**Kick-off memo: desktop palletizing arm**

Schools and training workshops want to teach palletizing, but factory robots are too big and too dear for a classroom table. We will build a desktop four-axis palletizing robot arm for them.

**Numbers**
- 300 a year. Works cost at most €350 each, with any tooling written off over the first year.
- Ratings: 250 g payload including the tool, 260 mm working radius to the wrist, 120°/s on every axis, 960 g, and a 12 V, 60 W external adapter.

**Work**
- It picks from the table it stands on, over at least 290° round its base.
- The tool stays level within 1° and can turn the load about a vertical axis. Repeatability is ±0.5 mm.
- It runs pick-and-place without a break through a 90-minute lesson, indoors, at 10 to 30 °C.
- Beginners will jam it. A jam must not reset the computer, and one switch on the base must cut all drives.

**Size**
- The base stands on 120 × 120 mm. Parked upright, the arm goes under a 350 mm shelf.

**Must fit**
- A Raspberry Pi 4 inside (85 × 56 mm, holes on 58 × 49 mm), with its USB, network, video, audio and power ports, memory card and 40-way header in reach while the base is closed.
- The LED module our courses use (24 × 24 × 14 mm), visible on the arm, with its USB-C socket in reach.
- Toy-brick pins (4.8 mm, on an 8 mm grid) at the tool and under the base. Customers also fix the base to a board with M3 screws.
- A 5.5 × 2.1 mm barrel plug.

**Who makes it**
We are a small robotics firm with a machine shop, several kinds of 3D printer, a paint booth and an assembly bench. Outside suppliers do sheet metal, castings, mouldings, plating, circuit boards and standard parts.

## Design

**What the joints carry**

The worst case is the arm stretched out level. If the moment that keeps the tool level is carried past the elbow and shoulder motors to the turret, the payload acts on those two as if it hung at the wrist pivot. That gives 0.25 × 9.81 × 0.26 = 0.64 N m at the shoulder and half of it at the elbow. With the links' own weight I estimate 1.38 and 0.54 N m.

| Axis | Needs | Servo, rated / peak | Carried by |
|---|---|---|---|
| J1, turning | about 0.04 kg m² × 10.5 rad/s² = 0.42 N m, for 120°/s in 0.2 s | 0.98 / 2.9 N m | 50 × 62 × 6 ball bearing, about 1.5 N m of tipping |
| J2, shoulder | 1.38 N m, held | 1.57 / 4.9 N m | servo on the right, 15 × 21 × 4 bearing on the left |
| J3, elbow | 0.54 N m, held | 0.98 / 2.9 N m | servo on the right, 6 mm steel shaft in a 6 × 10 × 3 bearing on the left |
| J4, tool | only the load's inertia | 0.3 / 0.9 N m | 17 × 23 × 4 bearing |

All four are bought serial bus servos with 12-bit absolute encoders on the output, so the arm needs no homing switches. The shoulder's has the same case size as J1's and J3's, but is a stronger type: 0.98 N m would not hold the arm.

**Layout choices**

| Question | Taken | Rejected, and why |
|---|---|---|
| Keeping the tool level | two parallelograms of rods | A fifth servo of 55 g at the wrist adds 0.055 × 9.81 × 0.26 = 0.14 N m and passes the payload's overhang on to J2; together they use up its rating. It also costs a servo. |
| Elbow motor | in the elbow | In the turret it would save 0.055 × 9.81 × 0.13 = 0.07 N m, but needs another rod through the upper arm. |
| Splitting 260 mm | 130 + 130 | 170 + 90 parks at 130 + 170 + 48.5 = 348.5 mm, with nothing to spare under the shelf. |
| Shells | printed resin | Nine mould tools at a guessed €4,000 each are €120 an arm in the first year, a third of the cost aim. |

**Widths that nest**

Each link runs inside the fork of the one before it, with 0.5 mm a side: wrist 33, forearm 46, upper arm 59, turret 70 mm over the cheeks. The elbow servo sets the forearm. Its 3 mm seat and 31 mm case leave 12 mm for crank, upper rod and left wall.

**Rods that stay off their dead points**

The lower rod links the turret's left cheek to a crank on the elbow axis. The upper rod links the crank to the wrist. Both are 130 mm between eyes.

- The lower rod's arms are 22 mm long and never closer than 43° to the link, so at least 15 mm stays effective.
- The upper rod's arms are 25 mm, set square to the forearm in mid-swing. Limiting the forearm to 48° above and 96° below the horizontal keeps them 18° off flat, with 7.7 mm effective.
- The payload sits 34 mm ahead of the wrist pivot. Its 0.083 N m puts 11 N in the upper rod at worst.
- The crank's post runs in an arc slot of the forearm and stops the swing 2.5° past its range. If J3 stalls there, the post takes 2.9 / 0.022 = 132 N and the lower rod 132 / sin 43° = 194 N. A 7 × 2 mm steel rod buckles at about 530 N.

The eyes have bronze bushes on 4 mm steel pins with 0.02 mm of play. Steel eyes on steel pins would wear and let the tool tilt.

**Getting torque into resin**

At J2's 4.9 N m peak, four M2 screws on a 14 mm circle carry 175 N each. In 3 mm of resin that is 29 MPa of bearing pressure. So each large servo's horn is screwed to an aluminium disc or hub, bonded over eight 3 mm printed pegs on a 27 mm circle. There the same torque gives about 5 MPa. A 2 mm aluminium plate under the shoulder servo spreads its torque and heat.

**The base: a computer under a turning joint**

The Pi lies flat. Its rounded rear corners reach 41.7 mm from the axis, inside a round wall of 43.5 mm, and its ports reach the front of a 64 mm wide nose. Above it lie the interface board, J1's servo and the large bearing, up to 85.5 mm.

The servo fills the axis, so no lead can pass through the middle. A slip ring would have to go round the hub, and costs more. Instead a ribbon lead lies coiled on edge between base and turret, and winds between 1.7 and 2.6 turns. A 4 mm steel pin stops J1 before the coil tightens on its hub. The pin stands on the ports' side, so that the 36° which J1 leaves out face the front ports; with the gap at the rear, their plugs and the adapter's lead would stand in the middle of the swing. Over the 290° needed, an arm picking close in keeps 100 × sin 35° − 23 × cos 35° = 38.5 mm off the panel's middle, and the front ports lie within 27 mm of it.

**Sharing 5 A**

At rated torque the servos and tool take 0.9 + 1.4 + 0.9 + 0.2 + 0.4 = 3.8 A; the shoulder alone stalls at 4.2 A. The computer's 5 V converter can give 15 W, and servos limited to 4.2 A would leave only 0.8 A, or 9.6 W, for it and the tool. The controller therefore limits the servos to 2.9 A, through their torque, which makes 3.3 A with the tool. That leaves 1.7 × 12 = 20.4 W for the converter's 15 W, its losses and the LED module. It holds J2 to about 4.9 × 2.9 / 4.2 = 3.4 N m, and the axes can't all give their rated torque at once. Holding the load at full reach while J1 speeds up takes 0.4 + 1.2 + 0.5 + 0.2 = 2.3 A. The servos' leads are three-core silicone ribbons.

**Materials and processes**

| Pieces | Material | Process | What it asks of the shape |
|---|---|---|---|
| Base, turret, cheek, arm shells, wrist, trim | resin | resin printing, painted; all but the trim sanded first | 2 mm general wall; seats bored after printing; inserts bonded, as resin doesn't melt |
| Hubs, drive discs, rod anchor, flange | aluminium 6061-T6 | turned, drilled | round, few set-ups |
| Servo plate, wrist lever, crank | aluminium 6061-T6 | laser-cut, drilled or reamed in a jig | flat |
| Rods, bearing retainer | stainless steel 304 | laser-cut, jig-machined | flat, 2 mm |
| Shaft, spacer, post, sleeve | stainless steel 303 | turned | 11.2 mm diameter at most |
| Two circuit boards | FR4 | reflowed | 1.6 mm |

**Order of assembly and service**

1. Screw the Pi into the tray. Fit J1's servo, turret, bearing and interface board to the housing, then close the base from below.
2. Build the linkage on the left arm shells while they are open to the right. Add the wrist, then the right shells with their servos.
3. Plug in the arm, lower it onto the turret 2.2 mm to the left, and push it home. The left cheek comes with it, so the shoulder needs no loose bearing. Screw cheek and horn.

For service the arm comes off the same way, at one plug.

**Check against the brief**

| Target | Verdict |
|---|---|
| 300 a year, €350 | Not costed: parts, printing and hand work must be priced before release. Printed shells and four servos instead of five serve it; sanding and painting by hand work against it. |
| 250 g | To be tested. Estimated 1.38 of 1.57 N m at the shoulder, the tightest joint. |
| 260 mm radius | Met: J2 at 90°, J3 at −90°, both in range. |
| 120°/s | Servos rated for it; to be tested loaded. |
| 960 g | Missed on estimate: about 1,040 g, 8% over. |
| 12 V, 60 W | Met through the controller's limit: 3.3 × 12 + 15 W for the 5 V converter + 0.75 W for the LED module = 55.4 W, which leaves 4.6 W for losses. The converters must reach 15.75 / 20.4 = 77%, as step-down types do. |
| Picks from the table | Met with the base screwed to the table: the bare tool face touches it from about 147 to 246 mm from J1's axis. The board in step 1 covers that whole ring, so there it stays open. |
| 290° | Missed close in: J1 turns 324° with its gap at the front ports, but plugs and leads at the side ports stand in the way. |
| Level within 1° | To be tested. Rod play alone gives 0.04 / 7.7 + 0.04 / 15 rad = 0.45° at the worst angles, and 0.72° with the bushes' 4 H7 bores at their largest. Turning the load is met: J4 reaches 180° either way. |
| ±0.5 mm | To be tested. One encoder count is 0.45 mm at the tool, and nothing preloads J1's gears. If their play and half a count together pass ±0.5 / 294 rad = ±0.1°, J1 needs a preload spring. |
| A lesson at 10 to 30 °C | To be tested at both ends. The shoulder servo is estimated 21 K over the room when picking. |
| A jam spares the computer | To be tested. In a jam servos and tool are held to 3.3 of the adapter's 5 A. |
| One switch | Met: a rocker on the nose cuts all drives. |
| 120 × 120 mm | Missed in use: the base alone is 92 × 101 mm, but tips over unless it is fixed down, and the board in step 1 is larger. |
| 350 mm shelf | Met: 308.5 mm over the LED module. |
| Pi, LED module, pins, M3, barrel plug | Met: the Pi's corners clear the wall by 43.5 − 41.7 = 1.8 mm, its posts stand on 58 × 49 mm, and its ports, card and header have openings. The LED module has a 24.4 mm pocket, notched at its USB-C socket. Pin holes are 4.85 mm on an 8 mm grid, foot holes 3.4 mm, the jack 5.5 × 2.1 mm. |

Weak spots as it stands:
- There are no brakes, so the arm sinks when switched off, at full reach with 1.38 / 0.26 = 5.3 N at the wrist. A warning painted above the switch says to hold the arm first. That is no help in a power cut, so whether J2 and J3 need springs or brakes is still to be settled.
- Held still at full reach and full load, the shoulder servo settles about 42 K over the room. At 30 °C that passes its 70 °C cut-out, so the controller must fold the arm in every pause (not in the model yet), with the upper arm upright: the shoulder then holds at most the elbow's 0.54 N m instead of 1.38.
- The leads at the side ports leave the base within the arm's swing. Those at the front ports are clear over the 290° needed, but J1 turns 17° further at each end. There an arm picking close in comes within 100 × sin 18° − 23 × cos 18° = 9 mm of the panel's middle, and can strike them.
- The arm tips over unless it is fixed down.

Next steps, none of them in the model below yet; all three hold up its release:
1. Ship the arm screwed to a board that reaches 300 mm from J1's axis all round. The load, at 260 + 34 = 294 mm, then can't tip it; the board costs room, weight and money.
2. Limit J1 to ±145° close in, off the front plugs. Fit angled plugs at the side ports, lead their leads round the base to the front, and try whether that leaves 290° close in.
3. Ask the buyer whether 1,040 g will do, and whether the board's size and weight will, and picking from it instead of the table.

design.py (build123d, millimetres) builds the pieces and their assembly, and ends with product, the parts list, where each made piece names the folder of its shop programs. Part 1 of 3:

FILE: design.py
"""Pi: a four-axis desktop palletizing arm in printed resin shells."""

from functools import cache
from math import atan2, cos, degrees, radians, sin, sqrt

from build123d import *


# In the arm's own frames X points forward, Y to the arm's left and Z up.

# ---------------------------------------------------------------- axes and pose
SHOULDER_Z = 130
LINK = 130  # shoulder to elbow, and elbow to wrist pivot
TOOL_X, TOOL_Z = 34, -29.5  # tool face from the wrist pivot
HOME_YAW = 90  # J1 = 0: the arm points away from the port panel, with its back to the tick there; the gap in its swing faces the ports
J1, J2, J3 = -50.5, 15.5, 21
PITCH = J2 + J3  # forearm below the horizontal
J1_RANGE, J2_RANGE, J3_RANGE, J4_RANGE = (-162, 162), (-2, 90), (-92, 60), (-180, 180)
PITCH_RANGE = (-48, 96)  # J2 + J3: the upper parallelogram stays 18 degrees off flat, and the fork clear of the base
OVERRUN = 2.5  # degrees from the end of a range to its stop

# ---------------------------------------------------------------- shells
BALL = 45  # turret, drum, elbow and every crown share this radius
WALL, RING_WALL = 2, 2.5
GAP = 0.5  # between links
SLIP, BOND, SEAT = 0.05, 0.2, 0.3  # play of a machined seat, of an insert in its printed hole, and of a printed seat
FLOAT = 1  # play where a printed pair's other seats already locate it
REVEAL = 0.4  # the groove along a seam, and the depth of a zero tick
TICK = 1.2
CHEEK_HALF, UPPER_HALF, FORE_HALF, WRIST_HALF = 35, 29.5, 23, 16.5
CHEEK_IN, UPPER_IN, FORE_IN = UPPER_HALF + GAP, FORE_HALF + GAP, WRIST_HALF + GAP
UPPER_FLAT = sqrt(BALL**2 - UPPER_HALF**2)
FORE_FLAT = sqrt(BALL**2 - FORE_HALF**2)
UPPER_FRONT, UPPER_WAIST_R, UPPER_NECK_R = 10, 16, 13
UPPER_MOUTH_Z = 50  # foot of the opening that the forearm folds into
UPPER_STEP_Z, UPPER_STEP_SLOPE = 64, 1.1  # above this slanted line the side walls are the thick fork
UPPER_NOTCH_R, UPPER_NOTCH_CORNER = 51, 12
HEAD_POCKET_R = 32
UPPER_SCREWS = [(26, -16), (-36, 88), (8, 43), (-36, 5)]
FORK_X, FORK_R, FORE_THROAT_R = 126.5, 25, 14
FORK_START_X, SLOT_TOP_X, SLOT_UNDER_X = 80, 88, 100
FORE_SCREWS = [(85, 37), (-33, -8), (86, -7), (0, 36)]
BOSS_D, SPIGOT_D, SPIGOT_H, BOSS_WEB = 8, 5.4, 1.2, 2.2  # where two shells are screwed together
BOSS_SEAT = SPIGOT_H + BOSS_WEB
ELBOW_STOP_R, ELBOW_STOP_D, STOP_PLAY = 23, 8, 1  # a peg behind the elbow, in an arc slot of the forearm
DRUM_SLOT, ELBOW_SLOT, ELBOW_SLOT_Y, LEAD_SLOT_W = (-147, -48), (-150, -72), -15, 8  # ways for the bus lead
LEAD_CLIP = (-24, -14, 48)

# ---------------------------------------------------------------- screws: clearance hole, counterbore, insert diameter and length
M2, M2_5, M3 = (2.4, 4.2, 3, 3), (2.9, 5.2, 3.5, 4), (3.4, 6, 4, 6)
SINK_D = 4.5  # ISO 10642 M2
BRICK_D, BRICK_PITCH, BRICK_DEPTH, BRICK_COLLAR_D, BRICK_COLLAR_T = 4.85, 8, 7.9, 6.2, 0.8  # toy-brick pin holes, as in a Technic beam
BRICK_LATCH = BRICK_DEPTH - BRICK_COLLAR_T

# ---------------------------------------------------------------- servos
SERVO_L, SERVO_W, SERVO_H, SERVO_NOSE = 45.2, 24.7, 31, 10.1
SERVO_HOLES = [(x, y) for x in (10, 26) for y in (-10, 10)]
SERVO_PORT_X, SERVO_PORT_Z = 26, -24
SERVO_THREAD_L = 6
SERVO_WALL = 3  # what a servo's face is screwed to
HORN_D, HORN_T, HORN_H, HORN_PCD, PILOT = 20, 3, 4.5, 14, 1
DRIVE_D, DRIVE_T, PEG_D, PEG_PCD, PEG_COUNT = 33, 3, 3, 27, 8  # the aluminium discs that take a horn's torque into the resin
PLATE_R, PLATE_T, PLATE_TONGUE = 31.5, 2, ((-30, 2), (0, 45))  # the aluminium plate under the shoulder's servo
SMALL_L, SMALL_W, SMALL_H, SMALL_NOSE = 34, 20, 23, 9.5
SMALL_HOLES = [(x, y) for x in (-22.5, 7.5) for y in (-7.5, 7.5)]
SMALL_PORTS = [(-2.5, 14), (2.5, 7)]
SMALL_HORN_D, SMALL_HORN_H, SMALL_PCD = 16, 3, 12

# ---------------------------------------------------------------- plugs: width, thickness, length inside and outside the socket, the socket's height
BUS_PLUG, FAN_PLUG = (8.3, 3.3, 5, 2.9, 5.9), (4.4, 3, 4.8, 2, 6)  # Molex 5264 and JST PH
TRUNK_PLUG, POWER_PLUG, ARM_PLUG = (8, 3.5, 7.2, 8.2, 9.4), (5.5, 3.5, 7.2, 8.2, 9.4), (10.4, 3.6, 5.5, 7, 10)  # Molex Nano-Fit and Amass MR30
SOCKET_WALL, PLUG_TIGHT, BUS_PITCH = 0.8, 0.04, 2.5
WIRE_D, RIBBON_W = 1.6, 4.8  # one silicone core; the bus leads are three side by side

# ---------------------------------------------------------------- bearings: bore, outside, width
B6710, B6702, B6703, B6700, MF106 = (50, 62, 6), (15, 21, 4), (17, 23, 4), (10, 15, 3), (6, 10, 3)
MF106_FLANGE_D, MF106_FLANGE_T = 11.2, 0.6
RING_TIGHT, RING_PLAY = 0.01, 0.02  # k5 under a pressed ring; the bond line round a ring in retaining compound

# ---------------------------------------------------------------- levelling linkage
CRANK_R, LOWER_ANGLE = 22, 135
LEVER_R, UPPER_ANGLE = 25, 90 - sum(PITCH_RANGE) / 2  # square to the forearm in the middle of its swing
ROD_T, ROD_EYE_R, LOWER_ROD_W = 2, 4.5, 7
ROD_W, ROD_BOW, ROD_RAMP = 5, 2, 12  # the upper rod's bow clears the pivots at full swing
BUSH_D, PIN_D, PIN_PLAY, END_PLAY = 6, 4, 0.02, 0.2
PIN_L, PIN_HEAD_D, PIN_HEAD_T, PIN_THREAD_L, PIVOT_THREAD_L = ROD_T + 2 * END_PLAY, 6.5, 0.7, 3, 5
CRANK_Y, CRANK_T, CRANK_HUB_R, POST_D, POST_SPIGOT_D, POST_L = 15.8, 3, 10.5, 7, 5, 5
UPPER_PIN_Y = CRANK_Y - PIN_L
LOWER_PIN_Y = CRANK_Y + CRANK_T + POST_L
POST_SPIGOT_L, POST_TIGHT, SLEEVE_L, SLEEVE_HEAD_T, ROD_SCREW_Y = 2.8, 0.02, 5.7, 3, 31.5
HEX, HEX_DEPTH, HEX_PILOT_D, HEX_PILOT_DEPTH = 3, 1.8, 3.1, 2.3  # the key's socket in the sleeve and in the elbow's shaft
ANCHOR_D, ANCHOR_HOLE_D, LEVER_T, WASHER_T = 16, 2.7, 3, 0.5  # the rods' fixed ends
ANCHOR_Y, LEVER_Y, TIP_ROOM = LOWER_PIN_Y + PIN_L, UPPER_PIN_Y - LEVER_T, 1
SHAFT_HEAD_D, SHAFT_HEAD_T, SHAFT_PLAY, SHAFT_THREAD_L, SHAFT_SEAT_L = 11.2, 0.8, 0.02, 7, 2.8
NOSE_D, NOSE_L = 7.8, 0.4  # what bears on the MF106's inner ring
FORE_BEARING_Y = FORE_HALF - MF106[2]
SPACER_T = FORE_BEARING_Y - CRANK_Y - B6700[2]
ELBOW_DISC_D, ELBOW_HUB_D, ELBOW_HUB_Y, ELBOW_BORE_Y = 8.6, 16, 23.8, 26.1
SHOULDER_DISC_D, SHOULDER_DISC_T, SHOULDER_PLUG_D, SHOULDER_PLUG_L = 16.8, 1, 8, 3.5
SHOULDER_DISC_Y = CHEEK_HALF + END_PLAY  # the ring floats between the disc and the hub's shoulder
DISC_GAP, DISC_SINK = 0.4, 2.2
CAP_D, CAP_T = 19, 2
SHAFT_L = ELBOW_BORE_Y - END_PLAY - CRANK_Y

# ---------------------------------------------------------------- base
BASE_R, BASE_H, BASE_EDGE_R, SEAM_Z, FLOOR, CEILING_Z = 45.5, 85.5, 4.5, 30, 3, 81
NOSE_HALF, PANEL_Y, NOSE_BLEND_R = 32, -55, 5
FOOT_HALF, FOOT_T, FOOT_R, FOOT_EDGE_R, FOOT_INSET, FOOT_HOLE_D = 46, 4, 4, 1, 5, 3.4
SIDE_SCREWS, REAR_SCREWS = [(36.5, -18), (-37.5, -8)], [(-17.5, 37.2), (17.5, 37.2)]
GUIDES, GUIDE_H = [SIDE_SCREWS[0], REAR_SCREWS[0]], 8.5  # two long spigots enter 2.5 before the Pi's pins do
BASE_SCREWS = GUIDES + [SIDE_SCREWS[1], REAR_SCREWS[1]]
DECK_Z, RACE_Z, RETAINER_D, RETAINER_BORE, RETAINER_T, RETAINER_PCD, EAR_R = 73.5, 77.5, 67, 59, 2, 70, 3.5
RACE_TOP = RACE_Z + B6710[2]
STOP_R, STOP_D, STOP_L, STOP_TOP, STOP_TRACK = 34.3, 4, 10, 88.5, (29, 36.7)  # J1's stop pin, and its track under the turret
COIL_R, COIL_Z = (14.2, 21), 79.2  # the trunk lead lies on edge under the turret like a clock spring: its first and last turn
TIE_AT, TIE_W, TIE_T, TIE_POST_T = (-14.3, 7, 64.5), 2.5, 0.9, 2.5  # the post that it is tied to under the deck
PI_W, PI_L, PI_T, PI_Z, PI_Y = 56, 85, 1.4, 15.5, -10  # Raspberry Pi 4; its top face and its middle
PI_REAR = PI_Y + PI_L / 2
PI_HOLES = [(x, PI_REAR - y) for x in (-24.5, 24.5) for y in (3.5, 61.5)]
USB_X, USB_W, USB_H, USB_L, USB_LIPS = (-19, -1), 13.2, 15.6, 17.4, (14.5, 16)
LAN_X, LAN_W, LAN_H, LAN_L = 17.75, 16, 13.6, 21.3
AUDIO_Y, AUDIO_D, SIDE_PORT_Z = PI_REAR - 54, 10, 18.5
VIDEO_Y, VIDEO_H, TUNNEL_X = (-14, 28.5), 10.5, -30
CARD_W, CARD_Y, CARD_TOP = 22, PI_REAR - 0.5, 26  # room for two fingers at the memory card
PITCH_2_54, HEADER_L, HEADER_T, HEADER_DEEP = 2.54, 51.3, 5.1, 8.5
GPIO_X, GPIO_Y = 24.5, PI_REAR - 32.5
SOC_X, SOC_Y = 4.5, PI_REAR - 29
BOARD_HALF, BOARD_Y, BOARD_Z, BOARD_T = 28.5, (-52, 28), 38.7, 1.6
BOARD_TOP = BOARD_Z + BOARD_T
BOARD_HOLES = [(-24.3, -32), (24.3, -32), (-12, 24)]
POWER_AT, TRUNK_AT, BUS_AT, FAN_AT = (-12, -25), (-2.5, -18.2), (8.5, -18.2), (2, 23)  # sockets on the board
JACK_X, JACK_Z, JACK_W, JACK_H, JACK_BODY = -16.2, 57.3, 15.6, 12.6, (13, 10.4, 14)
SWITCH_Y, SWITCH_Z, SWITCH_BEZEL, SWITCH_BODY = -44.5, 58.3, (15, 11.5, 1.5), (13.2, 8.8, 11)
FAN, FAN_T, FAN_Y, FAN_PITCH, FAN_SEAT = 25, 7, 34, 20, 42.5
FAN_Z = SEAM_Z + FAN / 2
LEAD_D, LEAD_PLUG_L, FERRITE_D, FERRITE_L, FERRITE_AT = 3.5, 29, 11.5, 19, (-22.5, -97, 19)

# ---------------------------------------------------------------- turret, from the shoulder axis
SKIRT_Z = BASE_H + GAP - SHOULDER_Z
RIM_Z, RIM_LOW_Z, RIM_WALL, SCOOP_R = -21.5, -33.5, 1.6, 58
CHEEK_SCREW_X, CHEEK_SCREW_Z, CHEEK_SCREW_Y, KEY_D, KEY_H = 29, (-40, -34.8), 30.7, 5.6, 2
CHEEK_SCREWS = [(s * CHEEK_SCREW_X, z) for s in (1, -1) for z in CHEEK_SCREW_Z]
HUB_D, HUB_SCREW_Z, COIL_ROOF_Z, HUB_TOP, CUP_Z, RACE_SHOULDER_D = 22, 81, 82, 84, 92, 53  # heights from the table
HUB_Z = DECK_Z + HORN_H - PILOT
ARM_DRAW = KEY_H + 0.2  # the arm is lowered so far to the left, and then pushed home
COIL_EXIT, COIL_CHANNEL, ARM_PLUG_AT, ARM_PLUG_Z = (170, 232), (215, 245), (36, 205), 90.5  # the trunk lead's way into the cup, and its plug's bed

# ---------------------------------------------------------------- LED module and wrist
LED_X, LED_TOP, LED_W, LED_H, LED_R, COLLAR_TOP, COLLAR, COLLAR_BLEND_R = 64, 48.5, 24, 14, 3, 45.8, 1.5, 2
LED_BUTTON, LED_BUTTON_Z = (13, 1.6), -2.4
LED_PORT_Z, LED_NOTCH_W, LED_NOTCH_Z = -5.6, 13, 39.4  # its USB-C socket, and the collar's notch for the plug
MODULE_X, MODULE_HALF, MODULE_TOP, MODULE_SOCKET_X = (-25, 17), 11.5, 32, (-21, 13.3)  # the board under it
MODULE_ROW, MODULE_PIN_H = 3 * PITCH_2_54, LED_TOP - LED_H - MODULE_TOP  # the Atom's rows of 5 and 4 lie 15.24 apart, level at the port's end
WRIST_LOW, WRIST_TOP, WRIST_HEEL_X, WRIST_ROOM_X = -12.5, 28.5, 3, 20
WRIST_STEP = [(-14, -12), (15, 14), (22, 30), (-14, 30)]  # what the upper rod sweeps
WRIST_FLOOR_X, WRIST_FLOOR_Z, TOOL_BEARING_Z = 7, -6, -12
WRIST_ROOF_SEAT, PIVOT_BOSS_D, PIVOT_SINK_D, PIVOT_HEAD, LONG_BUSH_L = 25, 10, 7, (5.8, 2.5), 5
PIVOT_Y = FORE_IN - END_PLAY
TOOL_SOCKET_X, TOOL_SOCKET = 14, (4.4, 7, 9)
FLANGE_D, FLANGE_L, FLANGE_EDGE = 30, 16.3, 0.5
FLANGE_NECK_D, FLANGE_SEAT, FLANGE_PILOT_L = 18.8, 4, 1.5
FLANGE_RACE = TOOL_BEARING_Z - TOOL_Z  # heights from the tool face
FLANGE_H = -SMALL_HORN_H - TOOL_Z
PRINT_LEAN = 45  # the upper arm's shells lie aslant to fit the printer


def polar(r, angle):
    return r * cos(radians(angle)), r * sin(radians(angle))


def circle_of(d, count=4, first=45):
    return [polar(d / 2, first + k * 360 / count) for k in range(count)]


def moved(spots, dx, dy):
    return [(x + dx, y + dy) for x, y in spots]


ORIGIN, ELBOW_AT, PIVOT_AT, TOOL_AT = [(0, 0)], [(0, LINK)], [(LINK, 0)], [(TOOL_X, 0)]
LOWER_PIN, UPPER_PIN = polar(CRANK_R, LOWER_ANGLE), polar(LEVER_R, UPPER_ANGLE)
HORN_HOLES, FLANGE_HOLES, PEGS = circle_of(HORN_PCD), circle_of(SMALL_PCD), circle_of(PEG_PCD, PEG_COUNT, 180 / PEG_COUNT)
FLANGE_PINS = ORIGIN + circle_of(2 * BRICK_PITCH, first=0)
RETAINER_HOLES, STOP_AT = circle_of(RETAINER_PCD), [polar(STOP_R, HOME_YAW - 180)]
DRUM_SERVO_HOLES = [(y, x) for x, y in SERVO_HOLES]
WRIST_SERVO_HOLES = moved(SMALL_HOLES, TOOL_X, 0)
HEADER_PINS = [((k - 9.5) * PITCH_2_54, (j - 0.5) * PITCH_2_54) for k in range(20) for j in range(2)]
MODULE_ROWS = [[(s * MODULE_ROW, k * PITCH_2_54 - MODULE_ROW) for k in range(count)] for s, count in ((-1, 4), (1, 5))]
FAN_SCREWS = [(s * FAN_PITCH / 2, FAN_Z + FAN_PITCH / 2) for s in (-1, 1)]


# ================================================================ features
# A spot is (y, z), (x, z) or (x, y) for a feature along "x", "y" or "z".

def stand(axis, spot, at, way=1):
    """A place on that spot whose Z points along the axis, or against it."""
    k = "xyz".index(axis)
    return Plane((*spot[:k], at, *spot[k:]), x_dir=(0, 1, 0) if k == 0 else (1, 0, 0), z_dir=[way * (j == k) for j in range(3)]).location


def across(axis, at):
    return {"x": Plane.YZ.offset(at), "y": Plane.XZ.offset(-at), "z": Plane.XY.offset(at)}[axis]


def spun(*profile):
    """A turned shape from (diameter, z) points."""
    with BuildPart() as part:
        with BuildSketch(Plane.XZ):
            Polygon(*[(d / 2, z) for d, z in profile], align=None)
        revolve(axis=Axis.Z)
    return part.part


def pattern(shape, axis, spots, start, end, mode):
    add([stand(axis, spot, start, 1 if end > start else -1) * shape for spot in spots], mode=mode)


def boss(axis, spots, d, root, tip, lead=0):
    h = abs(tip - root)
    end = [(d, h - lead), (d - 2 * lead, h)] if lead else [(d, h)]
    pattern(spun((0, 0), (d, 0), *end, (0, h)), axis, spots, root, tip, Mode.ADD)


def bore(axis, spots, d, mouth, floor, lead=0):
    h = abs(floor - mouth)
    start = [(d + 2 * lead, 0), (d, lead)] if lead else [(d, 0)]
    pattern(spun((0, 0), *start, (d, h), (0, h)), axis, spots, mouth, floor, Mode.SUBTRACT)


def countersink(axis, spots, face, through, hole=M2[0], head=SINK_D):
    bore(axis, spots, hole, face, through, lead=(head - hole) / 2)


def brick_holes(spots, back):
    """Toy-brick pin holes from z = 0 to the back: a recess for the pin's collar, and one that its lips spring into."""
    bore("z", spots, BRICK_COLLAR_D, 0, BRICK_COLLAR_T)
    bore("z", spots, BRICK_D, BRICK_COLLAR_T, BRICK_LATCH, lead=0.3)
    bore("z", spots, BRICK_COLLAR_D, back, BRICK_LATCH)


def hex_socket(across_flats, top, depth):
    with BuildSketch() as socket:
        RegularPolygon(across_flats / 2, 6, major_radius=False)
    prism("z", socket.sketch, top, top - depth, Mode.SUBTRACT)


def key_socket(face):
    """A broached hexagon in a head's underside, with room for the chips."""
    bore("z", ORIGIN, HEX_PILOT_D, face, face + HEX_PILOT_DEPTH)
    hex_socket(HEX, face, -HEX_DEPTH)


def insert_hole(axis, spots, size, face, way, beyond=1.5):
    """Resin doesn't melt, so inserts are bonded: the hole has play, a floor, and room for the screw's tip."""
    bore(axis, spots, size[2] + BOND, face, face + way * size[3])
    if beyond:
        bore(axis, spots, size[0] - 0.2, face, face + way * (size[3] + beyond))


def prism(axis, sketch, start, end, mode=Mode.ADD):
    """A flat sketch, extruded along the axis."""
    way = [(1 if end > start else -1) * (axis == name) for name in "xyz"]
    return extrude(across(axis, start) * sketch, amount=abs(end - start), dir=way, mode=mode)


def patch(us, vs, r=0):
    with BuildSketch() as sketch:
        with Locations((sum(us) / 2, sum(vs) / 2)):
            size = abs(us[1] - us[0]), abs(vs[1] - vs[0])
            RectangleRounded(*size, r) if r else Rectangle(*size)
    return sketch.sketch


def block(xs, ys, zs, r=0, mode=Mode.ADD):
    prism("z", patch(xs, ys, r), *zs, mode)


def pocket(xs, ys, zs, r=0):
    block(xs, ys, zs, r, Mode.SUBTRACT)


def span(size, middle=0):
    return middle - size / 2, middle + size / 2


def shape_of(*corners):
    with BuildSketch() as sketch:
        Polygon(*corners, align=None)
    return sketch.sketch


def sector(inner, outer, first, last):
    with BuildSketch() as sketch:
        with BuildLine():
            for r in (inner, outer):
                CenterArc((0, 0), r, first, last - first)
            for angle in (first, last):
                Line(polar(inner, angle), polar(outer, angle))
        make_face()
    return sketch.sketch


def arc_slot(r, first, last, width):
    with BuildSketch() as sketch:
        SlotArc(Edge.make_circle(r, start_angle=first, end_angle=last), width)
    return sketch.sketch


def stop_slot(r, angle, swing, d):
    """The arc slot of a post of that diameter, which meets its ends just past the swing."""
    beyond = OVERRUN - degrees(STOP_PLAY / 2 / r)
    return arc_slot(r, angle + swing[0] - beyond, angle + swing[1] + beyond, d + STOP_PLAY)


def tick(at, normal, along, length):
    """An engraved zero mark."""
    with Locations(Plane(at, x_dir=along, z_dir=normal)):
        Box(length, TICK, 2 * REVEAL, mode=Mode.SUBTRACT)


def crowned(outline, flat, radius, half):
    """A link's body: two flat sides at +-half, joined all round the outline by an arc of that radius, whose centre lies `flat` inside the outline."""
    face, faces = (Plane.XZ * outline).face(), []
    for edge in face.outer_wire().edges():
        start, heading = edge @ 0, edge % 0
        outward = -1 if face.is_inside(edge @ 0.5 + (edge % 0.5).cross(Vector(0, 1, 0)) * 0.01) else 1
        out = heading.cross(Vector(0, 1, 0)) * outward
        rim = start + out * (sqrt(radius**2 - half**2) - flat)
        crown = Edge.make_three_point_arc(rim - Vector(0, half, 0), start + out * (radius - flat), rim + Vector(0, half, 0))
        if edge.geom_type == GeomType.LINE:
            faces.append(Face.extrude(crown, edge @ 1 - start))
        else:
            faces.append(Face.revolve(crown, edge.length / edge.radius / radians(1), Axis(edge.arc_center, (start - edge.arc_center).cross(heading))))
    sides = [Face(Wire([e for f in faces for e in f.edges() if abs((e @ 0.5).Y - y) < 1e-5])) for y in (-half, half)]
    return Solid(Shell(faces + sides))


def seam_reveal(outline, flat):
    with BuildPart() as ring:
        prism("y", patch(span(400), span(400)), *span(REVEAL))
        add(crowned(outline, flat, BALL - REVEAL, 5), mode=Mode.SUBTRACT)
    return ring.part


def spigots(axis, spots, seam, guide=SPIGOT_H):
    """On the shell above the seam: a spigot with a brass insert in each boss. The first two guide."""
    for group, length in ((spots[:2], guide), (spots[2:], SPIGOT_H)):
        boss(axis, group, SPIGOT_D, seam, seam - length, lead=0.3)
        insert_hole(axis, group, M2_5, seam - length, 1)


def screw_wells(axis, spots, seam, outside, guide=SPIGOT_H):
    """On the shell below the seam: the spigots' seats (the first locates, the second is a slot that clocks, the rest float), and wells for the screws' heads."""
    pilot, clock, *rest = spots
    with BuildSketch() as slot:
        with Locations(clock):
            SlotOverall(SPIGOT_D + FLOAT + SEAT, SPIGOT_D + SEAT, rotation=degrees(atan2(clock[1] - pilot[1], clock[0] - pilot[0])))
    bore(axis, [pilot], SPIGOT_D + SEAT, seam, seam - guide, lead=0.3)
    prism(axis, slot.sketch, seam, seam - guide, Mode.SUBTRACT)
    bore(axis, rest, SPIGOT_D + FLOAT, seam, seam - SPIGOT_H, lead=0.2)
    for group, floor in ((spots[:2], seam - guide), (rest, seam - SPIGOT_H)):  # the floor bears on the insert
        bore(axis, group, M2_5[0] + 0.2, floor, floor - BOSS_WEB)  # ISO 273 coarse
        bore(axis, group, M2_5[1], outside, floor - BOSS_WEB)


def servo_frame(grow, turn=0):
    with BuildSketch() as sketch:
        add(patch((-SERVO_NOSE - grow, SERVO_L - SERVO_NOSE + grow), span(SERVO_W + 2 * grow), 2 + grow), rotation=turn)
    return sketch.sketch


def servo_seat(axis, outside, way):
    """A servo lies in a low frame against the wall's inside; its horn reaches through the wall."""
    face = outside + way * SERVO_WALL
    prism(axis, servo_frame(0.2), face, face + way * 6, Mode.SUBTRACT)
    bore(axis, ORIGIN, HORN_D + 1, outside, face)
    countersink(axis, SERVO_HOLES, outside, face)


def pegged_seat(axis, spot, mouth, floor):
    """The bed of an aluminium disc, which is bonded over a ring of pegs."""
    bore(axis, [spot], DRIVE_D + BOND, mouth, floor, lead=0.3)
    boss(axis, moved(PEGS, *spot), PEG_D, floor, mouth + (0.1 if floor > mouth else -0.1), lead=0.3)


def horn_seat(spot, inside, outside):
    """On the arm's right: the bed of a drive disc, and the hole of the cap over its screws."""
    pegged_seat("y", spot, inside, inside - DRIVE_T)
    bore("y", [spot], CAP_D + DISC_GAP, outside - 2, inside - DRIVE_T)


# ================================================================ base

def base_plan(inset=0):
    with BuildSketch() as plan:
        Circle(BASE_R - inset)
        add(patch(span(2 * (NOSE_HALF - inset)), (PANEL_Y + inset, 0)))
        fillet([v for v in plan.vertices() if PANEL_Y + inset + 1 < v.Y < -1], NOSE_BLEND_R + inset)
    return plan.sketch


@cache
def base_skin():
    with BuildPart() as skin:
        prism("z", base_plan(), 0, BASE_H)
        fillet([e for e in skin.edges().group_by(Axis.Z)[-1] if (e @ 0.5).Y > PANEL_Y + 0.1], BASE_EDGE_R)
        fillet([e for e in skin.faces().sort_by(Axis.Y)[0].edges() if (e @ 0.5).Z > 1], 0.8)
        with BuildPart(mode=Mode.SUBTRACT):  # the groove along the seam
            prism("z", base_plan(-1), *span(REVEAL, SEAM_Z))
            prism("z", base_plan(REVEAL), *span(REVEAL, SEAM_Z), Mode.SUBTRACT)
    return skin.part


def port_windows():
    for x in USB_X:
        pocket(span(USB_LIPS[0] + 0.8, x), (PANEL_Y - 1, PANEL_Y + WALL + 1), (PI_Z - 0.4, PI_Z + USB_LIPS[1] + 0.4))
    pocket(span(LAN_W + 0.8, LAN_X), (PANEL_Y - 1, PANEL_Y + WALL + 1), (PI_Z - 0.2, SEAM_Z))


def make_base_tray():
    grid = [(i * BRICK_PITCH, j * BRICK_PITCH) for i in range(-2, 3) for j in range(-2, 3)]
    foot_holes = [(s * (FOOT_HALF - FOOT_INSET), y) for s in (-1, 1) for y in (PANEL_Y + FOOT_INSET, FOOT_HALF - FOOT_INSET)]
    with BuildPart() as tray:
        add(base_skin())
        prism("z", base_plan(WALL), FLOOR, BASE_H, Mode.SUBTRACT)
        # tunnel to the Pi's side ports, and the screw columns
        block((-BASE_R, TUNNEL_X), (AUDIO_Y - AUDIO_D / 2 - 1.5, VIDEO_Y[1] + 1.5), span(VIDEO_H + 3, SIDE_PORT_Z))
        boss("z", BASE_SCREWS, BOSS_D, FLOOR, SEAM_Z)
        for x, y in REAR_SCREWS:
            block(span(BOSS_D, x), (y, BASE_R), (FLOOR, SEAM_Z))
        # walls and roof of the memory card's recess
        block(span(CARD_W + 2 * WALL), (CARD_Y - 1.5, BASE_R), (FLOOR, PI_Z - 4))
        block(span(2 * REAR_SCREWS[1][0]), (FAN_Y + 2, BASE_R), (FLOOR, CARD_TOP + WALL))
        add(base_skin(), mode=Mode.INTERSECT)
        split(bisect_by=across("z", SEAM_Z), keep=Keep.BOTTOM)
        with BuildPart() as foot:
            block(span(2 * FOOT_HALF), (PANEL_Y, FOOT_HALF), (0, FOOT_T), FOOT_R)
            fillet(foot.edges().group_by(Axis.Z)[-1], FOOT_EDGE_R)
            prism("z", base_plan(WALL), FLOOR, FOOT_T, Mode.SUBTRACT)
        bore("z", foot_holes, FOOT_HOLE_D, FOOT_T, 0, lead=0.3)
        # toy-brick pin holes for the mounting plates
        block(span(5 * BRICK_PITCH), span(5 * BRICK_PITCH), (FLOOR, BRICK_DEPTH), 4)
        brick_holes(grid, BRICK_DEPTH)
        boss("z", PI_HOLES, 6, FLOOR, PI_Z - PI_T)
        insert_hole("z", PI_HOLES, M2_5, PI_Z - PI_T, -1)
        screw_wells("z", BASE_SCREWS, SEAM_Z, 0, GUIDE_H)
        port_windows()
        prism("x", patch(VIDEO_Y, span(VIDEO_H, SIDE_PORT_Z), 1), -FOOT_HALF, TUNNEL_X, Mode.SUBTRACT)
        bore("x", [(AUDIO_Y, SIDE_PORT_Z)], AUDIO_D, -FOOT_HALF, TUNNEL_X)
        prism("y", patch(span(CARD_W), (-CARD_TOP, CARD_TOP), 3), CARD_Y, FOOT_HALF, Mode.SUBTRACT)
        for k in range(-2, 3):  # air inlet
            prism("x", patch(span(2, 8 + 4.5 * k), (9, 25), 0.9), BASE_R - 8, FOOT_HALF, Mode.SUBTRACT)
    return tray.part


def make_base_housing():
    tie_x, tie_y, tie_z = TIE_AT
    with BuildPart() as housing:
        add(base_skin())
        prism("z", base_plan(WALL), 0, CEILING_Z, Mode.SUBTRACT)
        # deck, screw bosses, the board's posts and the fan's pocket
        boss("z", ORIGIN, B6710[1] + 6, CEILING_Z, DECK_Z)
        prism("z", servo_frame(1.8), DECK_Z - 5, CEILING_Z)
        boss("z", RETAINER_HOLES + STOP_AT, 7, CEILING_Z, RACE_Z)
        boss("z", BASE_SCREWS, BOSS_D, SEAM_Z, SEAM_Z + 8)
        for x, y in SIDE_SCREWS:
            block((x, x * BASE_R / abs(x)), span(6, y), (SEAM_Z, SEAM_Z + 8))
        boss("z", BOARD_HOLES, 6.5, CEILING_Z, BOARD_TOP)
        block(span(FAN + 3.4), (FAN_Y - 1.3, BASE_R), (SEAM_Z, SEAM_Z + FAN + 1.7))
        add(base_skin(), mode=Mode.INTERSECT)
        split(bisect_by=across("z", SEAM_Z), keep=Keep.TOP)
        spigots("z", BASE_SCREWS, SEAM_Z, GUIDE_H)
        insert_hole("z", BOARD_HOLES, M2_5, BOARD_TOP, 1)
        pocket(span(FAN + SEAT), (FAN_Y - SEAT, FAN_Y + FAN_T), (SEAM_Z, SEAM_Z + FAN + SEAT))
        bore("y", [(0, FAN_Z)], FAN - 3, FAN_Y - 2, FAN_Y + FAN_T + 1.5)
        for k in range(-2, 3):
            prism("y", patch(span(2.4, 4.2 * k), span(20 - 2.5 * k * k, FAN_Z), 1.1), FAN_Y + FAN_T, FOOT_HALF, Mode.SUBTRACT)
        bore("y", FAN_SCREWS, M3[0], FAN_SEAT, FAN_Y + FAN_T)
        bore("y", FAN_SCREWS, M3[1], FOOT_HALF, FAN_SEAT)
        # J1: retainer with its screws from below, stop pin, 6710 bearing, servo, and the trunk lead's slot and post
        bore("z", ORIGIN, RETAINER_PCD + 2 * EAR_R + 0.6, BASE_H, RACE_TOP - SEAT)
        bore("z", ORIGIN, B6710[1] + SLIP, RACE_TOP - SEAT, RACE_Z, lead=0.4)
        bore("z", ORIGIN, RETAINER_BORE + 1.6, RACE_Z, DECK_Z + SERVO_WALL)
        bore("z", RETAINER_HOLES, M2[1] + SEAT, DECK_Z, RACE_Z)
        bore("z", RETAINER_HOLES, M2[0], RACE_Z, RACE_TOP)
        bore("z", STOP_AT, STOP_D + BOND, RACE_TOP, STOP_TOP - STOP_L)
        servo_seat("z", DECK_Z + SERVO_WALL, -1)
        pocket((tie_x - 3.9, tie_x + 2.2), (tie_y - 11, tie_y), (DECK_Z, DECK_Z + SERVO_WALL), 1)
        block(span(RIBBON_W, tie_x), (tie_y, tie_y + TIE_POST_T), (tie_z, DECK_Z))
        block(span(RIBBON_W, tie_x), (tie_y, tie_y + TIE_POST_T + 1.5), (tie_z - 1.5, tie_z))
        # the panel
        port_windows()
        pocket(span(HEADER_L + 0.6), (PANEL_Y - 1, PANEL_Y + WALL + 1), (BOARD_TOP - 0.3, BOARD_TOP + HEADER_T + 0.3))
        pocket(span(JACK_W + SEAT, JACK_X), (PANEL_Y - 1, PANEL_Y + 1), span(JACK_H + SEAT, JACK_Z))
        pocket(span(JACK_BODY[0] + SEAT, JACK_X), (PANEL_Y, PANEL_Y + WALL + 1), span(JACK_BODY[1] + SEAT, JACK_Z))
        pocket((NOSE_HALF - WALL - 1, NOSE_HALF + 1), span(SWITCH_BODY[0] + SEAT, SWITCH_Y), span(SWITCH_BODY[1] + SEAT, SWITCH_Z))
        tick((0, -BALL - 2.5, BASE_H), (0, 0, 1), (0, 1, 0), 4)
    return housing.part


def make_retainer():
    with BuildSketch() as outline:
        Circle(RETAINER_D / 2)
        with Locations(RETAINER_HOLES + STOP_AT):
            Circle(EAR_R)
        fillet([v for v in outline.vertices() if abs(Vector(v).length - RETAINER_D / 2) < 1e-3 and abs(v.Y) > 1], 4)
    with BuildPart() as ring:
        prism("z", outline.sketch, 0, RETAINER_T)
        bore("z", ORIGIN, RETAINER_BORE, 0, RETAINER_T)
        bore("z", RETAINER_HOLES, 2, 0, RETAINER_T)  # M2
        bore("z", STOP_AT, STOP_D + 0.1, 0, RETAINER_T)
    return ring.part


def make_interface_board():
    with BuildPart() as board:
        block(span(2 * BOARD_HALF), BOARD_Y, (0, BOARD_T), 3)
        bore("z", BOARD_HOLES, 2.7, 0, BOARD_T)
    return board.part


# ================================================================ turret

@cache
def turret_skin():
    """A capsule, scooped flat at both cheeks and opened between them for the drum."""
    cheek_x = sqrt(BALL**2 - CHEEK_IN**2)
    low = (2 * BALL - cheek_x, 2 * RIM_LOW_Z - RIM_Z)
    with BuildPart() as skin:
        with BuildSketch(Plane.XZ):
            with BuildLine():
                Polyline((0, BALL), (0, SKIRT_Z), (BALL - REVEAL, SKIRT_Z), (BALL, SKIRT_Z + REVEAL), (BALL, 0))
                RadiusArc((BALL, 0), (0, BALL), -BALL)
            make_face()
        revolve(axis=Axis.Z)
        for s in (-1, 1):
            with BuildSketch(Plane.YZ):
                with Locations((s * (CHEEK_HALF + SCOOP_R), 0)):
                    Circle(SCOOP_R)
                    Rectangle(2 * SCOOP_R, SCOOP_R, align=(Align.CENTER, Align.MIN))
            extrude(amount=BALL, both=True, mode=Mode.SUBTRACT)
        saddle = shape_of((-low[0], low[1]), (1 - cheek_x, RIM_Z), (cheek_x - 1, RIM_Z), low, (low[0], BALL + 1), (-low[0], BALL + 1))
        prism("y", saddle, -CHEEK_IN, CHEEK_IN, Mode.SUBTRACT)
        # the stop pin's track; what is left of it in front is the lug, with ends that cup the pin
        end, roof = 180 - J1_RANGE[1] - OVERRUN, STOP_TOP + 0.4 - SHOULDER_Z
        for s in (-1, 1):
            prism("z", sector(*STOP_TRACK, *sorted((s * (end - 2), s * 180))), SKIRT_Z, roof, Mode.SUBTRACT)
            bore("z", [polar(STOP_R, s * end)], STOP_D + SEAT, SKIRT_Z, roof)
        for s in (-1, 1):
            y, z = s * (CHEEK_IN + CHEEK_HALF) / 2, sqrt(BALL**2 - ((CHEEK_IN + CHEEK_HALF) / 2) ** 2)
            tick((0, y, z), (0, y, z), (0, z, -y), 9)
    return skin.part


def cheek_keys(d):
    with BuildSketch() as keys:
        with Locations([(s * CHEEK_SCREW_X, sum(CHEEK_SCREW_Z) / 2) for s in (-1, 1)]):
            SlotCenterToCenter(CHEEK_SCREW_Z[1] - CHEEK_SCREW_Z[0], d, rotation=90)
    return keys.sketch


def make_turret():
    z, chamber = lambda height: height - SHOULDER_Z, B6710[0] / 2 - RING_WALL
    with BuildPart() as cup:
        boss("z", ORIGIN, 2 * (BALL - RIM_WALL), z(CUP_Z), 0)
        block(span(2 * BALL), span(2 * CHEEK_IN), (SKIRT_Z, 0), mode=Mode.INTERSECT)
        for s in (-1, 1):  # posts for the left cheek's screws
            pocket((s * (CHEEK_SCREW_X - 4.5), s * BALL), (CHEEK_IN - 8, CHEEK_IN), (SKIRT_Z, CHEEK_SCREW_Z[1] + 4.5))
    with BuildPart() as turret:
        add(turret_skin())
        split(bisect_by=across("y", CHEEK_IN), keep=Keep.TOP)
        add(cup.part, mode=Mode.SUBTRACT)
        # under the floor: shoulder and spigot for the 6710 bearing, the lead's chamber and the hub's bed
        boss("z", ORIGIN, RACE_SHOULDER_D, SKIRT_Z, z(RACE_TOP))
        boss("z", ORIGIN, B6710[0] - SLIP, z(RACE_TOP), z(RACE_Z + 0.5), lead=0.5)
        bore("z", ORIGIN, 2 * chamber, z(RACE_Z), z(COIL_ROOF_Z))
        pegged_seat("z", (0, 0), z(COIL_ROOF_Z), z(HUB_TOP))
        bore("z", ORIGIN, HUB_D - 1, z(HUB_TOP), z(CUP_Z))
        drum = crowned(drum_outline(), UPPER_FLAT, BALL + 0.8, CHEEK_IN)
        for y in (0, ARM_DRAW):
            add(Pos(0, y, 0) * drum, mode=Mode.SUBTRACT)
        # the trunk lead climbs over the stop pin's track to its plug, which the drum keeps in its bed
        prism("z", sector(DRIVE_D / 2 - 0.5, chamber, *COIL_EXIT), z(COIL_ROOF_Z), z(CUP_Z), Mode.SUBTRACT)
        for outer, floor in ((STOP_TRACK[0] - 1.5, SKIRT_Z + 1.5), (STOP_TRACK[0] + 4, z(ARM_PLUG_Z))):
            prism("z", sector(COIL_R[1], outer, *COIL_CHANNEL), floor, z(CUP_Z), Mode.SUBTRACT)
        bed = patch(span(ARM_PLUG[0] + 2 * SOCKET_WALL + SEAT, ARM_PLUG_AT[0]), span(ARM_PLUG[3] + ARM_PLUG[4] + SEAT))
        prism("z", Rot(0, 0, ARM_PLUG_AT[1]) * bed, z(ARM_PLUG_Z), z(CUP_Z), Mode.SUBTRACT)
        horn_seat((0, 0), -CHEEK_IN, -CHEEK_HALF)
        rear_seat = patch(span(KEY_D + FLOAT, -CHEEK_SCREW_X), span(CHEEK_SCREW_Z[1] - CHEEK_SCREW_Z[0] + KEY_D + SEAT, sum(CHEEK_SCREW_Z) / 2), KEY_D / 2)
        for seat in (cheek_keys(KEY_D + SEAT), rear_seat):  # the front key locates the cheek, the rear one clocks it
            prism("y", seat, CHEEK_IN, CHEEK_IN - KEY_H, Mode.SUBTRACT)
        insert_hole("y", CHEEK_SCREWS, M2, CHEEK_IN - KEY_H, -1, beyond=0.9)
    return turret.part


def make_left_cheek():
    with BuildPart() as cheek:
        add(turret_skin())
        split(bisect_by=across("y", CHEEK_IN), keep=Keep.BOTTOM)
        prism("y", cheek_keys(KEY_D), CHEEK_IN, CHEEK_IN - KEY_H)
        chamfer(cheek.edges().group_by(Axis.Y)[0], 0.3)
        bore("y", CHEEK_SCREWS, M2[1], BALL, CHEEK_SCREW_Y)
        bore("y", CHEEK_SCREWS, M2[0], BALL, CHEEK_IN - KEY_H)
        bore("y", ORIGIN, B6702[1] + SLIP, CHEEK_IN, CHEEK_IN + B6702[2], lead=0.3)
        bore("y", ORIGIN, SHOULDER_DISC_D + 2 * DISC_GAP, CHEEK_IN, BALL)
        # the fixed pivot of the lower levelling rod: its anchor's seat, and the well of its screw
        bore("y", [LOWER_PIN], ANCHOR_D + SLIP, CHEEK_IN, ROD_SCREW_Y, lead=0.3)
        bore("y", [LOWER_PIN], M3[1], CHEEK_HALF, ROD_SCREW_Y, lead=0.4)
    return cheek.part


def make_shoulder_disc():
    """Its outer face is on z = 0."""
    with BuildPart() as disc:
        boss("z", ORIGIN, SHOULDER_DISC_D, -SHOULDER_DISC_T, 0, lead=0.3)
        boss("z", ORIGIN, SHOULDER_PLUG_D, -SHOULDER_DISC_T, -SHOULDER_DISC_T - SHOULDER_PLUG_L, lead=0.3)
        bore("z", ORIGIN, M2[1], 0, -DISC_SINK)
        bore("z", ORIGIN, M2[0], 0, -SHOULDER_DISC_T - SHOULDER_PLUG_L)
    return disc.part


def make_turret_hub():
    """J1's horn is screwed to it, metal on metal; the bearing centres it. Its underside is on z = 0."""
    z = lambda height: height - HUB_Z
    with BuildPart() as hub:
        boss("z", ORIGIN, HUB_D, 0, z(COIL_ROOF_Z))
        boss("z", ORIGIN, DRIVE_D, z(COIL_ROOF_Z), z(HUB_TOP), lead=0.2)
        bore("z", ORIGIN, HORN_D + SEAT, 0, PILOT, lead=0.2)
        bore("z", HORN_HOLES, M2[1], z(HUB_TOP), z(HUB_SCREW_Z))
        bore("z", HORN_HOLES, M2[0], z(HUB_TOP), 0)
        bore("z", PEGS, PEG_D + BOND, z(HUB_TOP), z(COIL_ROOF_Z))
    return hub.part


def make_drive_disc():
    """Centres the horn of J2 or J3, which is screwed to it metal on metal. The horn's side is on z = 0."""
    with BuildPart() as disc:
        boss("z", ORIGIN, DRIVE_D, 0, DRIVE_T, lead=0.2)
        bore("z", ORIGIN, HORN_D + SLIP, 0, PILOT, lead=0.2)
        bore("z", ORIGIN, 2, DRIVE_T, 0)  # M2
        countersink("z", HORN_HOLES, DRIVE_T, 0)
        bore("z", PEGS, PEG_D + BOND, DRIVE_T, 0)
    return disc.part


def make_horn_cap():
    with BuildPart() as cap:
        boss("z", ORIGIN, CAP_D, 0, CAP_T, lead=0.3)
        countersink("z", ORIGIN, CAP_T, 0)
    return cap.part


# ================================================================ upper arm

def drum_outline():
    """The drum alone, as two half circles."""
    with BuildSketch() as outline:
        with BuildLine(mode=Mode.PRIVATE) as line:
            for first in (0, 180):
                CenterArc((0, 0), UPPER_FLAT, first, 180)
        add(Face(line.wire()), clean=False)
    return outline.sketch


def upper_outline():
    with BuildSketch() as outline:
        with Locations(ORIGIN + ELBOW_AT):
            Circle(UPPER_FLAT)
        add(patch((-UPPER_FLAT, UPPER_FRONT), (0, LINK)))
        for k, r in ((0, UPPER_WAIST_R), (-1, UPPER_NECK_R)):
            fillet(outline.vertices().filter_by(lambda v: abs(v.X - UPPER_FRONT) < 1e-3).sort_by(Axis.Y)[k], r)
    return outline.sketch


def upper_body(wall=0):
    return crowned(upper_outline(), UPPER_FLAT, BALL - wall, UPPER_HALF - wall)


@cache
def upper_hollow():
    """Both shells as one: drum, shank and the fork round the elbow."""
    step = lambda x: (x, UPPER_STEP_Z - UPPER_STEP_SLOPE * x)
    with BuildPart() as room:
        add(upper_body(WALL))
        for s in (-1, 1):
            prism("y", shape_of(step(-BALL), step(20), (BALL, step(20)[1]), (BALL, 2 * LINK), (-BALL, 2 * LINK)), s * UPPER_IN, s * BALL, Mode.SUBTRACT)
    with BuildPart() as arm:
        add(upper_body())
        add(room.part, mode=Mode.SUBTRACT)
        add(seam_reveal(upper_outline(), UPPER_FLAT), mode=Mode.SUBTRACT)
        with BuildSketch(Plane.YZ):
            with Locations((0, UPPER_MOUTH_Z + LINK / 2)):
                SlotOverall(LINK, 2 * UPPER_IN, rotation=90)
        extrude(amount=BALL + 5, mode=Mode.SUBTRACT)
        with BuildSketch(across("z", LINK)):
            RectangleRounded(2 * UPPER_NOTCH_R, 2 * UPPER_IN, UPPER_NOTCH_CORNER)
            split(bisect_by=Plane.YZ)
        revolve(axis=Axis((0, 0, LINK), (0, 1, 0)), mode=Mode.SUBTRACT)
        prism("y", sector(BALL - 5, BALL + 1, *DRUM_SLOT), *span(LEAD_SLOT_W), Mode.SUBTRACT)
        for s in (-1, 1):
            y = s * (UPPER_IN + UPPER_HALF) / 2
            x = sqrt(BALL**2 - y**2)
            tick((x, y, LINK), (x, y, 0), (y, -x, 0), 9)
            tick((0, s * UPPER_HALF, UPPER_FLAT + 2.5), (0, s, 0), (0, 0, 1), 5)
    return arm.part


def leaning(part):
    with BuildPart() as laid:
        add(part, rotation=(0, PRINT_LEAN, 0))
    return laid.part


def plate_outline(grow=0):
    (left, right), (low, high) = PLATE_TONGUE
    with BuildSketch() as outline:
        Circle(PLATE_R + grow)
        add(patch((left - grow, right + grow), (low, high + grow), 4 + grow))
        with Locations(UPPER_SCREWS[0]):  # this boss clocks it
            Circle(BOSS_D / 2 + 1 - grow, mode=Mode.SUBTRACT)
    return outline.sketch


def make_servo_plate():
    """Carries the shoulder's servo, and spreads its torque and its heat over the drum's wall. The servo's side is on z = 0."""
    with BuildPart() as plate:
        prism("z", plate_outline(), 0, PLATE_T)
        bore("z", ORIGIN, HORN_D + 1, 0, PLATE_T)
        countersink("z", DRUM_SERVO_HOLES, PLATE_T, 0)
    return plate.part

def make_upper_arm_right():
    clip_x, clip_y, clip_z = LEAD_CLIP
    face = SERVO_WALL - UPPER_HALF
    with BuildPart() as fittings:
        boss("y", UPPER_SCREWS, BOSS_D, 0, -UPPER_HALF)
        block(span(RIBBON_W + 4, clip_x), (-UPPER_HALF, clip_y + 4), span(2, clip_z))
        add(upper_body(1), mode=Mode.INTERSECT)
    with BuildPart() as shell:
        add(upper_hollow())
        split(bisect_by=Plane.XZ, keep=Keep.TOP)
        add(fittings.part)
        screw_wells("y", UPPER_SCREWS, 0, -BALL)
        prism("y", plate_outline(BOND), face, face - PLATE_T, Mode.SUBTRACT)
        bore("y", ORIGIN, HORN_D + 1, -UPPER_HALF, face)
        bore("y", DRUM_SERVO_HOLES, SINK_D + SEAT, -UPPER_HALF, face)
        bore("z", [(clip_x, clip_y)], RIBBON_W + 1, *span(2, clip_z))
        pocket(span(WIRE_D + 0.2, clip_x), (clip_y, clip_y + 4), span(2, clip_z))  # the ribbon goes in edgewise
        for k in range(6):  # pockets between ribs lighten the head
            prism("y", Pos(0, LINK) * sector(DRIVE_D / 2 + WALL, HEAD_POCKET_R, 60 * k + 3, 60 * k + 57), -UPPER_IN, WALL - UPPER_HALF, Mode.SUBTRACT)
        boss("y", [(-ELBOW_STOP_R, LINK)], ELBOW_STOP_D + 4, WALL - UPPER_HALF, -UPPER_IN)  # J3's stop
        boss("y", [(-ELBOW_STOP_R, LINK)], ELBOW_STOP_D, -UPPER_IN, WALL + GAP - FORE_HALF, lead=0.4)
        horn_seat((0, LINK), -UPPER_IN, -UPPER_HALF)
    return leaning(shell.part)


def make_upper_arm_left():
    inside, hub_top = UPPER_HALF - WALL, SHOULDER_DISC_Y - SHOULDER_DISC_T
    plug_floor, pad = hub_top - SHOULDER_PLUG_L, inside - 0.8
    with BuildPart() as fittings:
        boss("y", UPPER_SCREWS, BOSS_D, 0, UPPER_HALF)
        add(upper_body(1), mode=Mode.INTERSECT)
    with BuildPart() as shell:
        add(upper_hollow())
        split(bisect_by=Plane.XZ, keep=Keep.BOTTOM)
        add(fittings.part)
        spigots("y", UPPER_SCREWS, 0)
        # the lower rod runs in the wall; its post comes in through an arc slot whose ends stop J2
        bore("y", ELBOW_AT, 2 * HEAD_POCKET_R, UPPER_IN, inside)
        prism("y", patch((-CRANK_R - ROD_BOW - ROD_W / 2 - 1.5, -9), (UPPER_STEP_Z, LINK)), UPPER_IN, inside, Mode.SUBTRACT)
        prism("y", stop_slot(CRANK_R, LOWER_ANGLE, J2_RANGE, POST_D + 8), inside, pad)
        prism("y", stop_slot(CRANK_R, LOWER_ANGLE, J2_RANGE, POST_D), pad, UPPER_HALF, Mode.SUBTRACT)
        # hub for the 6702 bearing
        boss("y", ORIGIN, 14, inside, inside - 2)
        boss("y", ORIGIN, SHOULDER_DISC_D, UPPER_HALF, CHEEK_IN - END_PLAY)
        boss("y", ORIGIN, B6702[0] - SLIP, UPPER_HALF, hub_top, lead=0.4)
        bore("y", ORIGIN, SHOULDER_PLUG_D + SEAT, hub_top, plug_floor, lead=0.3)
        insert_hole("y", ORIGIN, M2, plug_floor, -1, beyond=2)
        # seat of the elbow's hub, whose nose shows as a disc
        boss("y", ELBOW_AT, ELBOW_HUB_D + 2 * WALL, inside, ELBOW_HUB_Y)
        bore("y", ELBOW_AT, ELBOW_HUB_D + SEAT, ELBOW_HUB_Y, inside, lead=0.3)
        bore("y", ELBOW_AT, ELBOW_DISC_D + SLIP, UPPER_HALF, inside, lead=0.2)
    return leaning(shell.part)


# ================================================================ forearm

def fore_outline():
    under = FORE_FLAT - 2 * FORK_R
    with BuildSketch() as outline:
        Circle(FORE_FLAT)
        add(patch((0, FORK_X), (under, FORE_FLAT)))
        with Locations((FORK_X, FORE_FLAT - FORK_R)):
            Circle(FORK_R)
        fillet([v for v in outline.vertices() if abs(v.Y - under) < 1e-3 and 0 < v.X < FORK_START_X], FORE_THROAT_R)
    return outline.sketch


def fore_body(wall=0):
    return crowned(fore_outline(), FORE_FLAT, BALL - wall, FORE_HALF - wall)


def collar():
    """Its foot runs out tangent to the crown at both sides."""
    side, r = LED_W + 2 * COLLAR + 0.4, COLLAR_BLEND_R
    foot, reach = sqrt((BALL + r) ** 2 - (side / 2 + r) ** 2) - r, 0.6 * r
    outline = lambda grow: patch(span(side + 2 * grow, LED_X), span(side + 2 * grow), LED_R + COLLAR + grow)
    with BuildPart() as part:
        prism("z", outline(0), LED_TOP - LED_H + 2, COLLAR_TOP)
        fillet(part.edges().group_by(Axis.Z)[-1], 1)
        prism("z", outline(2 * r), foot - 1, foot)
        fillet(part.faces().filter_by(Plane.XY).sort_by(Axis.Z)[-2].inner_wires()[0].edges(), r)
        prism("z", outline(reach), 0, LED_TOP, Mode.INTERSECT)
    return part.part


@cache
def fore_hollow():
    """Both shells as one: elbow ball, shank with the LED module's pocket, and the fork round the wrist."""
    with BuildPart() as room:
        add(fore_body(WALL))
        for s in (-1, 1):
            pocket((FORK_START_X, 2 * LINK), (s * FORE_IN, s * BALL), span(2 * BALL))
    with BuildPart() as arm:
        add(fore_body())
        add(room.part, mode=Mode.SUBTRACT)
        add(seam_reveal(fore_outline(), FORE_FLAT), mode=Mode.SUBTRACT)
        for x, z in ((SLOT_TOP_X, BALL + 5), (SLOT_UNDER_X, -BALL)):
            with BuildSketch(across("z", FORE_FLAT - FORK_R)):
                with Locations((x + LINK / 2, 0)):
                    SlotOverall(LINK, 2 * FORE_IN)
            extrude(amount=z, mode=Mode.SUBTRACT)
        # collar round the LED module, and rails for its board
        add(collar())
        for s in (-1, 1):
            block(span(20, LED_X), (s * (MODULE_HALF - 1.4), s * (MODULE_HALF + 1.5)), (MODULE_TOP - BOARD_T - 1.1, BALL - 4))
            block(span(20, LED_X), (s * MODULE_HALF, s * (LED_W / 2 + COLLAR + 0.2)), (MODULE_TOP - 1, BALL - 4))
            tick((FORE_FLAT + 2.5, s * FORE_HALF, 0), (0, s, 0), (1, 0, 0), 5)
        pocket(span(LED_W + 0.4, LED_X), span(LED_W + 0.4), (LED_TOP - LED_H - 0.3, LED_TOP), LED_R)
        pocket(span(LED_W, LED_X), span(2 * MODULE_HALF + 0.4), span(BOARD_T + SEAT, MODULE_TOP - BOARD_T / 2))
    return arm.part


def pivot_seat(s, inside, length):
    """The seat of a wrist bush in the fork, and the well of its screw's head."""
    bore("y", PIVOT_AT, BUSH_D + SLIP, s * inside, s * FORE_HALF, lead=0.3)
    bore("y", PIVOT_AT, PIVOT_SINK_D, s * FORE_HALF, s * (inside + length), lead=0.3)


def make_forearm_right():
    with BuildPart() as fittings:
        boss("y", FORE_SCREWS, BOSS_D, 0, -FORE_HALF)
        pattern(spun((0, 0), (BOSS_D, 0), (2 * BOSS_D, 14), (0, 14)), "y", FORE_SCREWS[:1], -6, -FORE_HALF, Mode.ADD)
        prism("y", servo_frame(1.8), -FORE_HALF, -FORE_HALF + SERVO_WALL + 5)
        block(span(LED_NOTCH_W + 3, LED_X), (-FORE_HALF, -LED_W / 2 - 0.2), (LED_NOTCH_Z - 1.5, BALL))
        add(fore_body(1), mode=Mode.INTERSECT)
    with BuildPart() as shell:
        add(fore_hollow())
        split(bisect_by=Plane.XZ, keep=Keep.TOP)
        add(fittings.part)
        screw_wells("y", FORE_SCREWS, 0, -BALL)
        servo_seat("y", -FORE_HALF, 1)
        pivot_seat(-1, FORE_IN, ROD_T)
        prism("y", patch(span(LED_NOTCH_W, LED_X), (LED_NOTCH_Z, 2 * BALL), 1), -FORE_HALF, -LED_W / 2, Mode.SUBTRACT)
        prism("y", sector(BALL - 10, BALL, *ELBOW_SLOT), *span(LEAD_SLOT_W, ELBOW_SLOT_Y), Mode.SUBTRACT)
        prism("y", stop_slot(ELBOW_STOP_R, 180, J3_RANGE, ELBOW_STOP_D), -FORE_HALF, WALL - FORE_HALF, Mode.SUBTRACT)
    return shell.part


def make_forearm_left():
    pad = CRANK_Y + CRANK_T + 0.6
    with BuildPart() as fittings:
        boss("y", FORE_SCREWS, BOSS_D, 0, FORE_HALF)
        add(fore_body(1), mode=Mode.INTERSECT)
    with BuildPart() as shell:
        add(fore_hollow())
        split(bisect_by=Plane.XZ, keep=Keep.BOTTOM)
        add(fittings.part)
        spigots("y", FORE_SCREWS, 0)
        boss("y", PIVOT_AT, PIVOT_BOSS_D, FORE_IN, UPPER_PIN_Y + END_PLAY)  # reaches in to the wrist's lever
        pivot_seat(1, UPPER_PIN_Y + END_PLAY, LONG_BUSH_L)
        # seat of the MF106 bearing, and the padded arc slot for the crank's post, whose ends keep the linkage off its dead points
        boss("y", ORIGIN, 24, FORE_HALF, FORE_BEARING_Y + MF106_FLANGE_T)
        bore("y", ORIGIN, MF106[1] + RING_PLAY, FORE_BEARING_Y + MF106_FLANGE_T, FORE_HALF, lead=0.2)
        prism("y", stop_slot(CRANK_R, LOWER_ANGLE, PITCH_RANGE, POST_D + 6), FORE_HALF - WALL, pad)
        prism("y", stop_slot(CRANK_R, LOWER_ANGLE, PITCH_RANGE, POST_D), pad, FORE_HALF, Mode.SUBTRACT)
    return shell.part


def make_module_board():
    with BuildPart() as board:
        block(MODULE_X, span(2 * MODULE_HALF), (0, BOARD_T), 2)
        bore("z", ORIGIN, 2.2, 0, BOARD_T)
    return board.part


# ================================================================ levelling linkage

def rod(shank):
    with BuildSketch() as outline:
        add(shank)
        with Locations(ORIGIN + PIVOT_AT):
            Circle(ROD_EYE_R)
        fillet([v for v in outline.vertices() if 0 < v.X < LINK and abs(v.Y) > 0.1], 3)
    with BuildPart() as part:
        prism("z", outline.sketch, 0, ROD_T)
        bore("z", ORIGIN + PIVOT_AT, BUSH_D, 0, ROD_T)
    return part.part
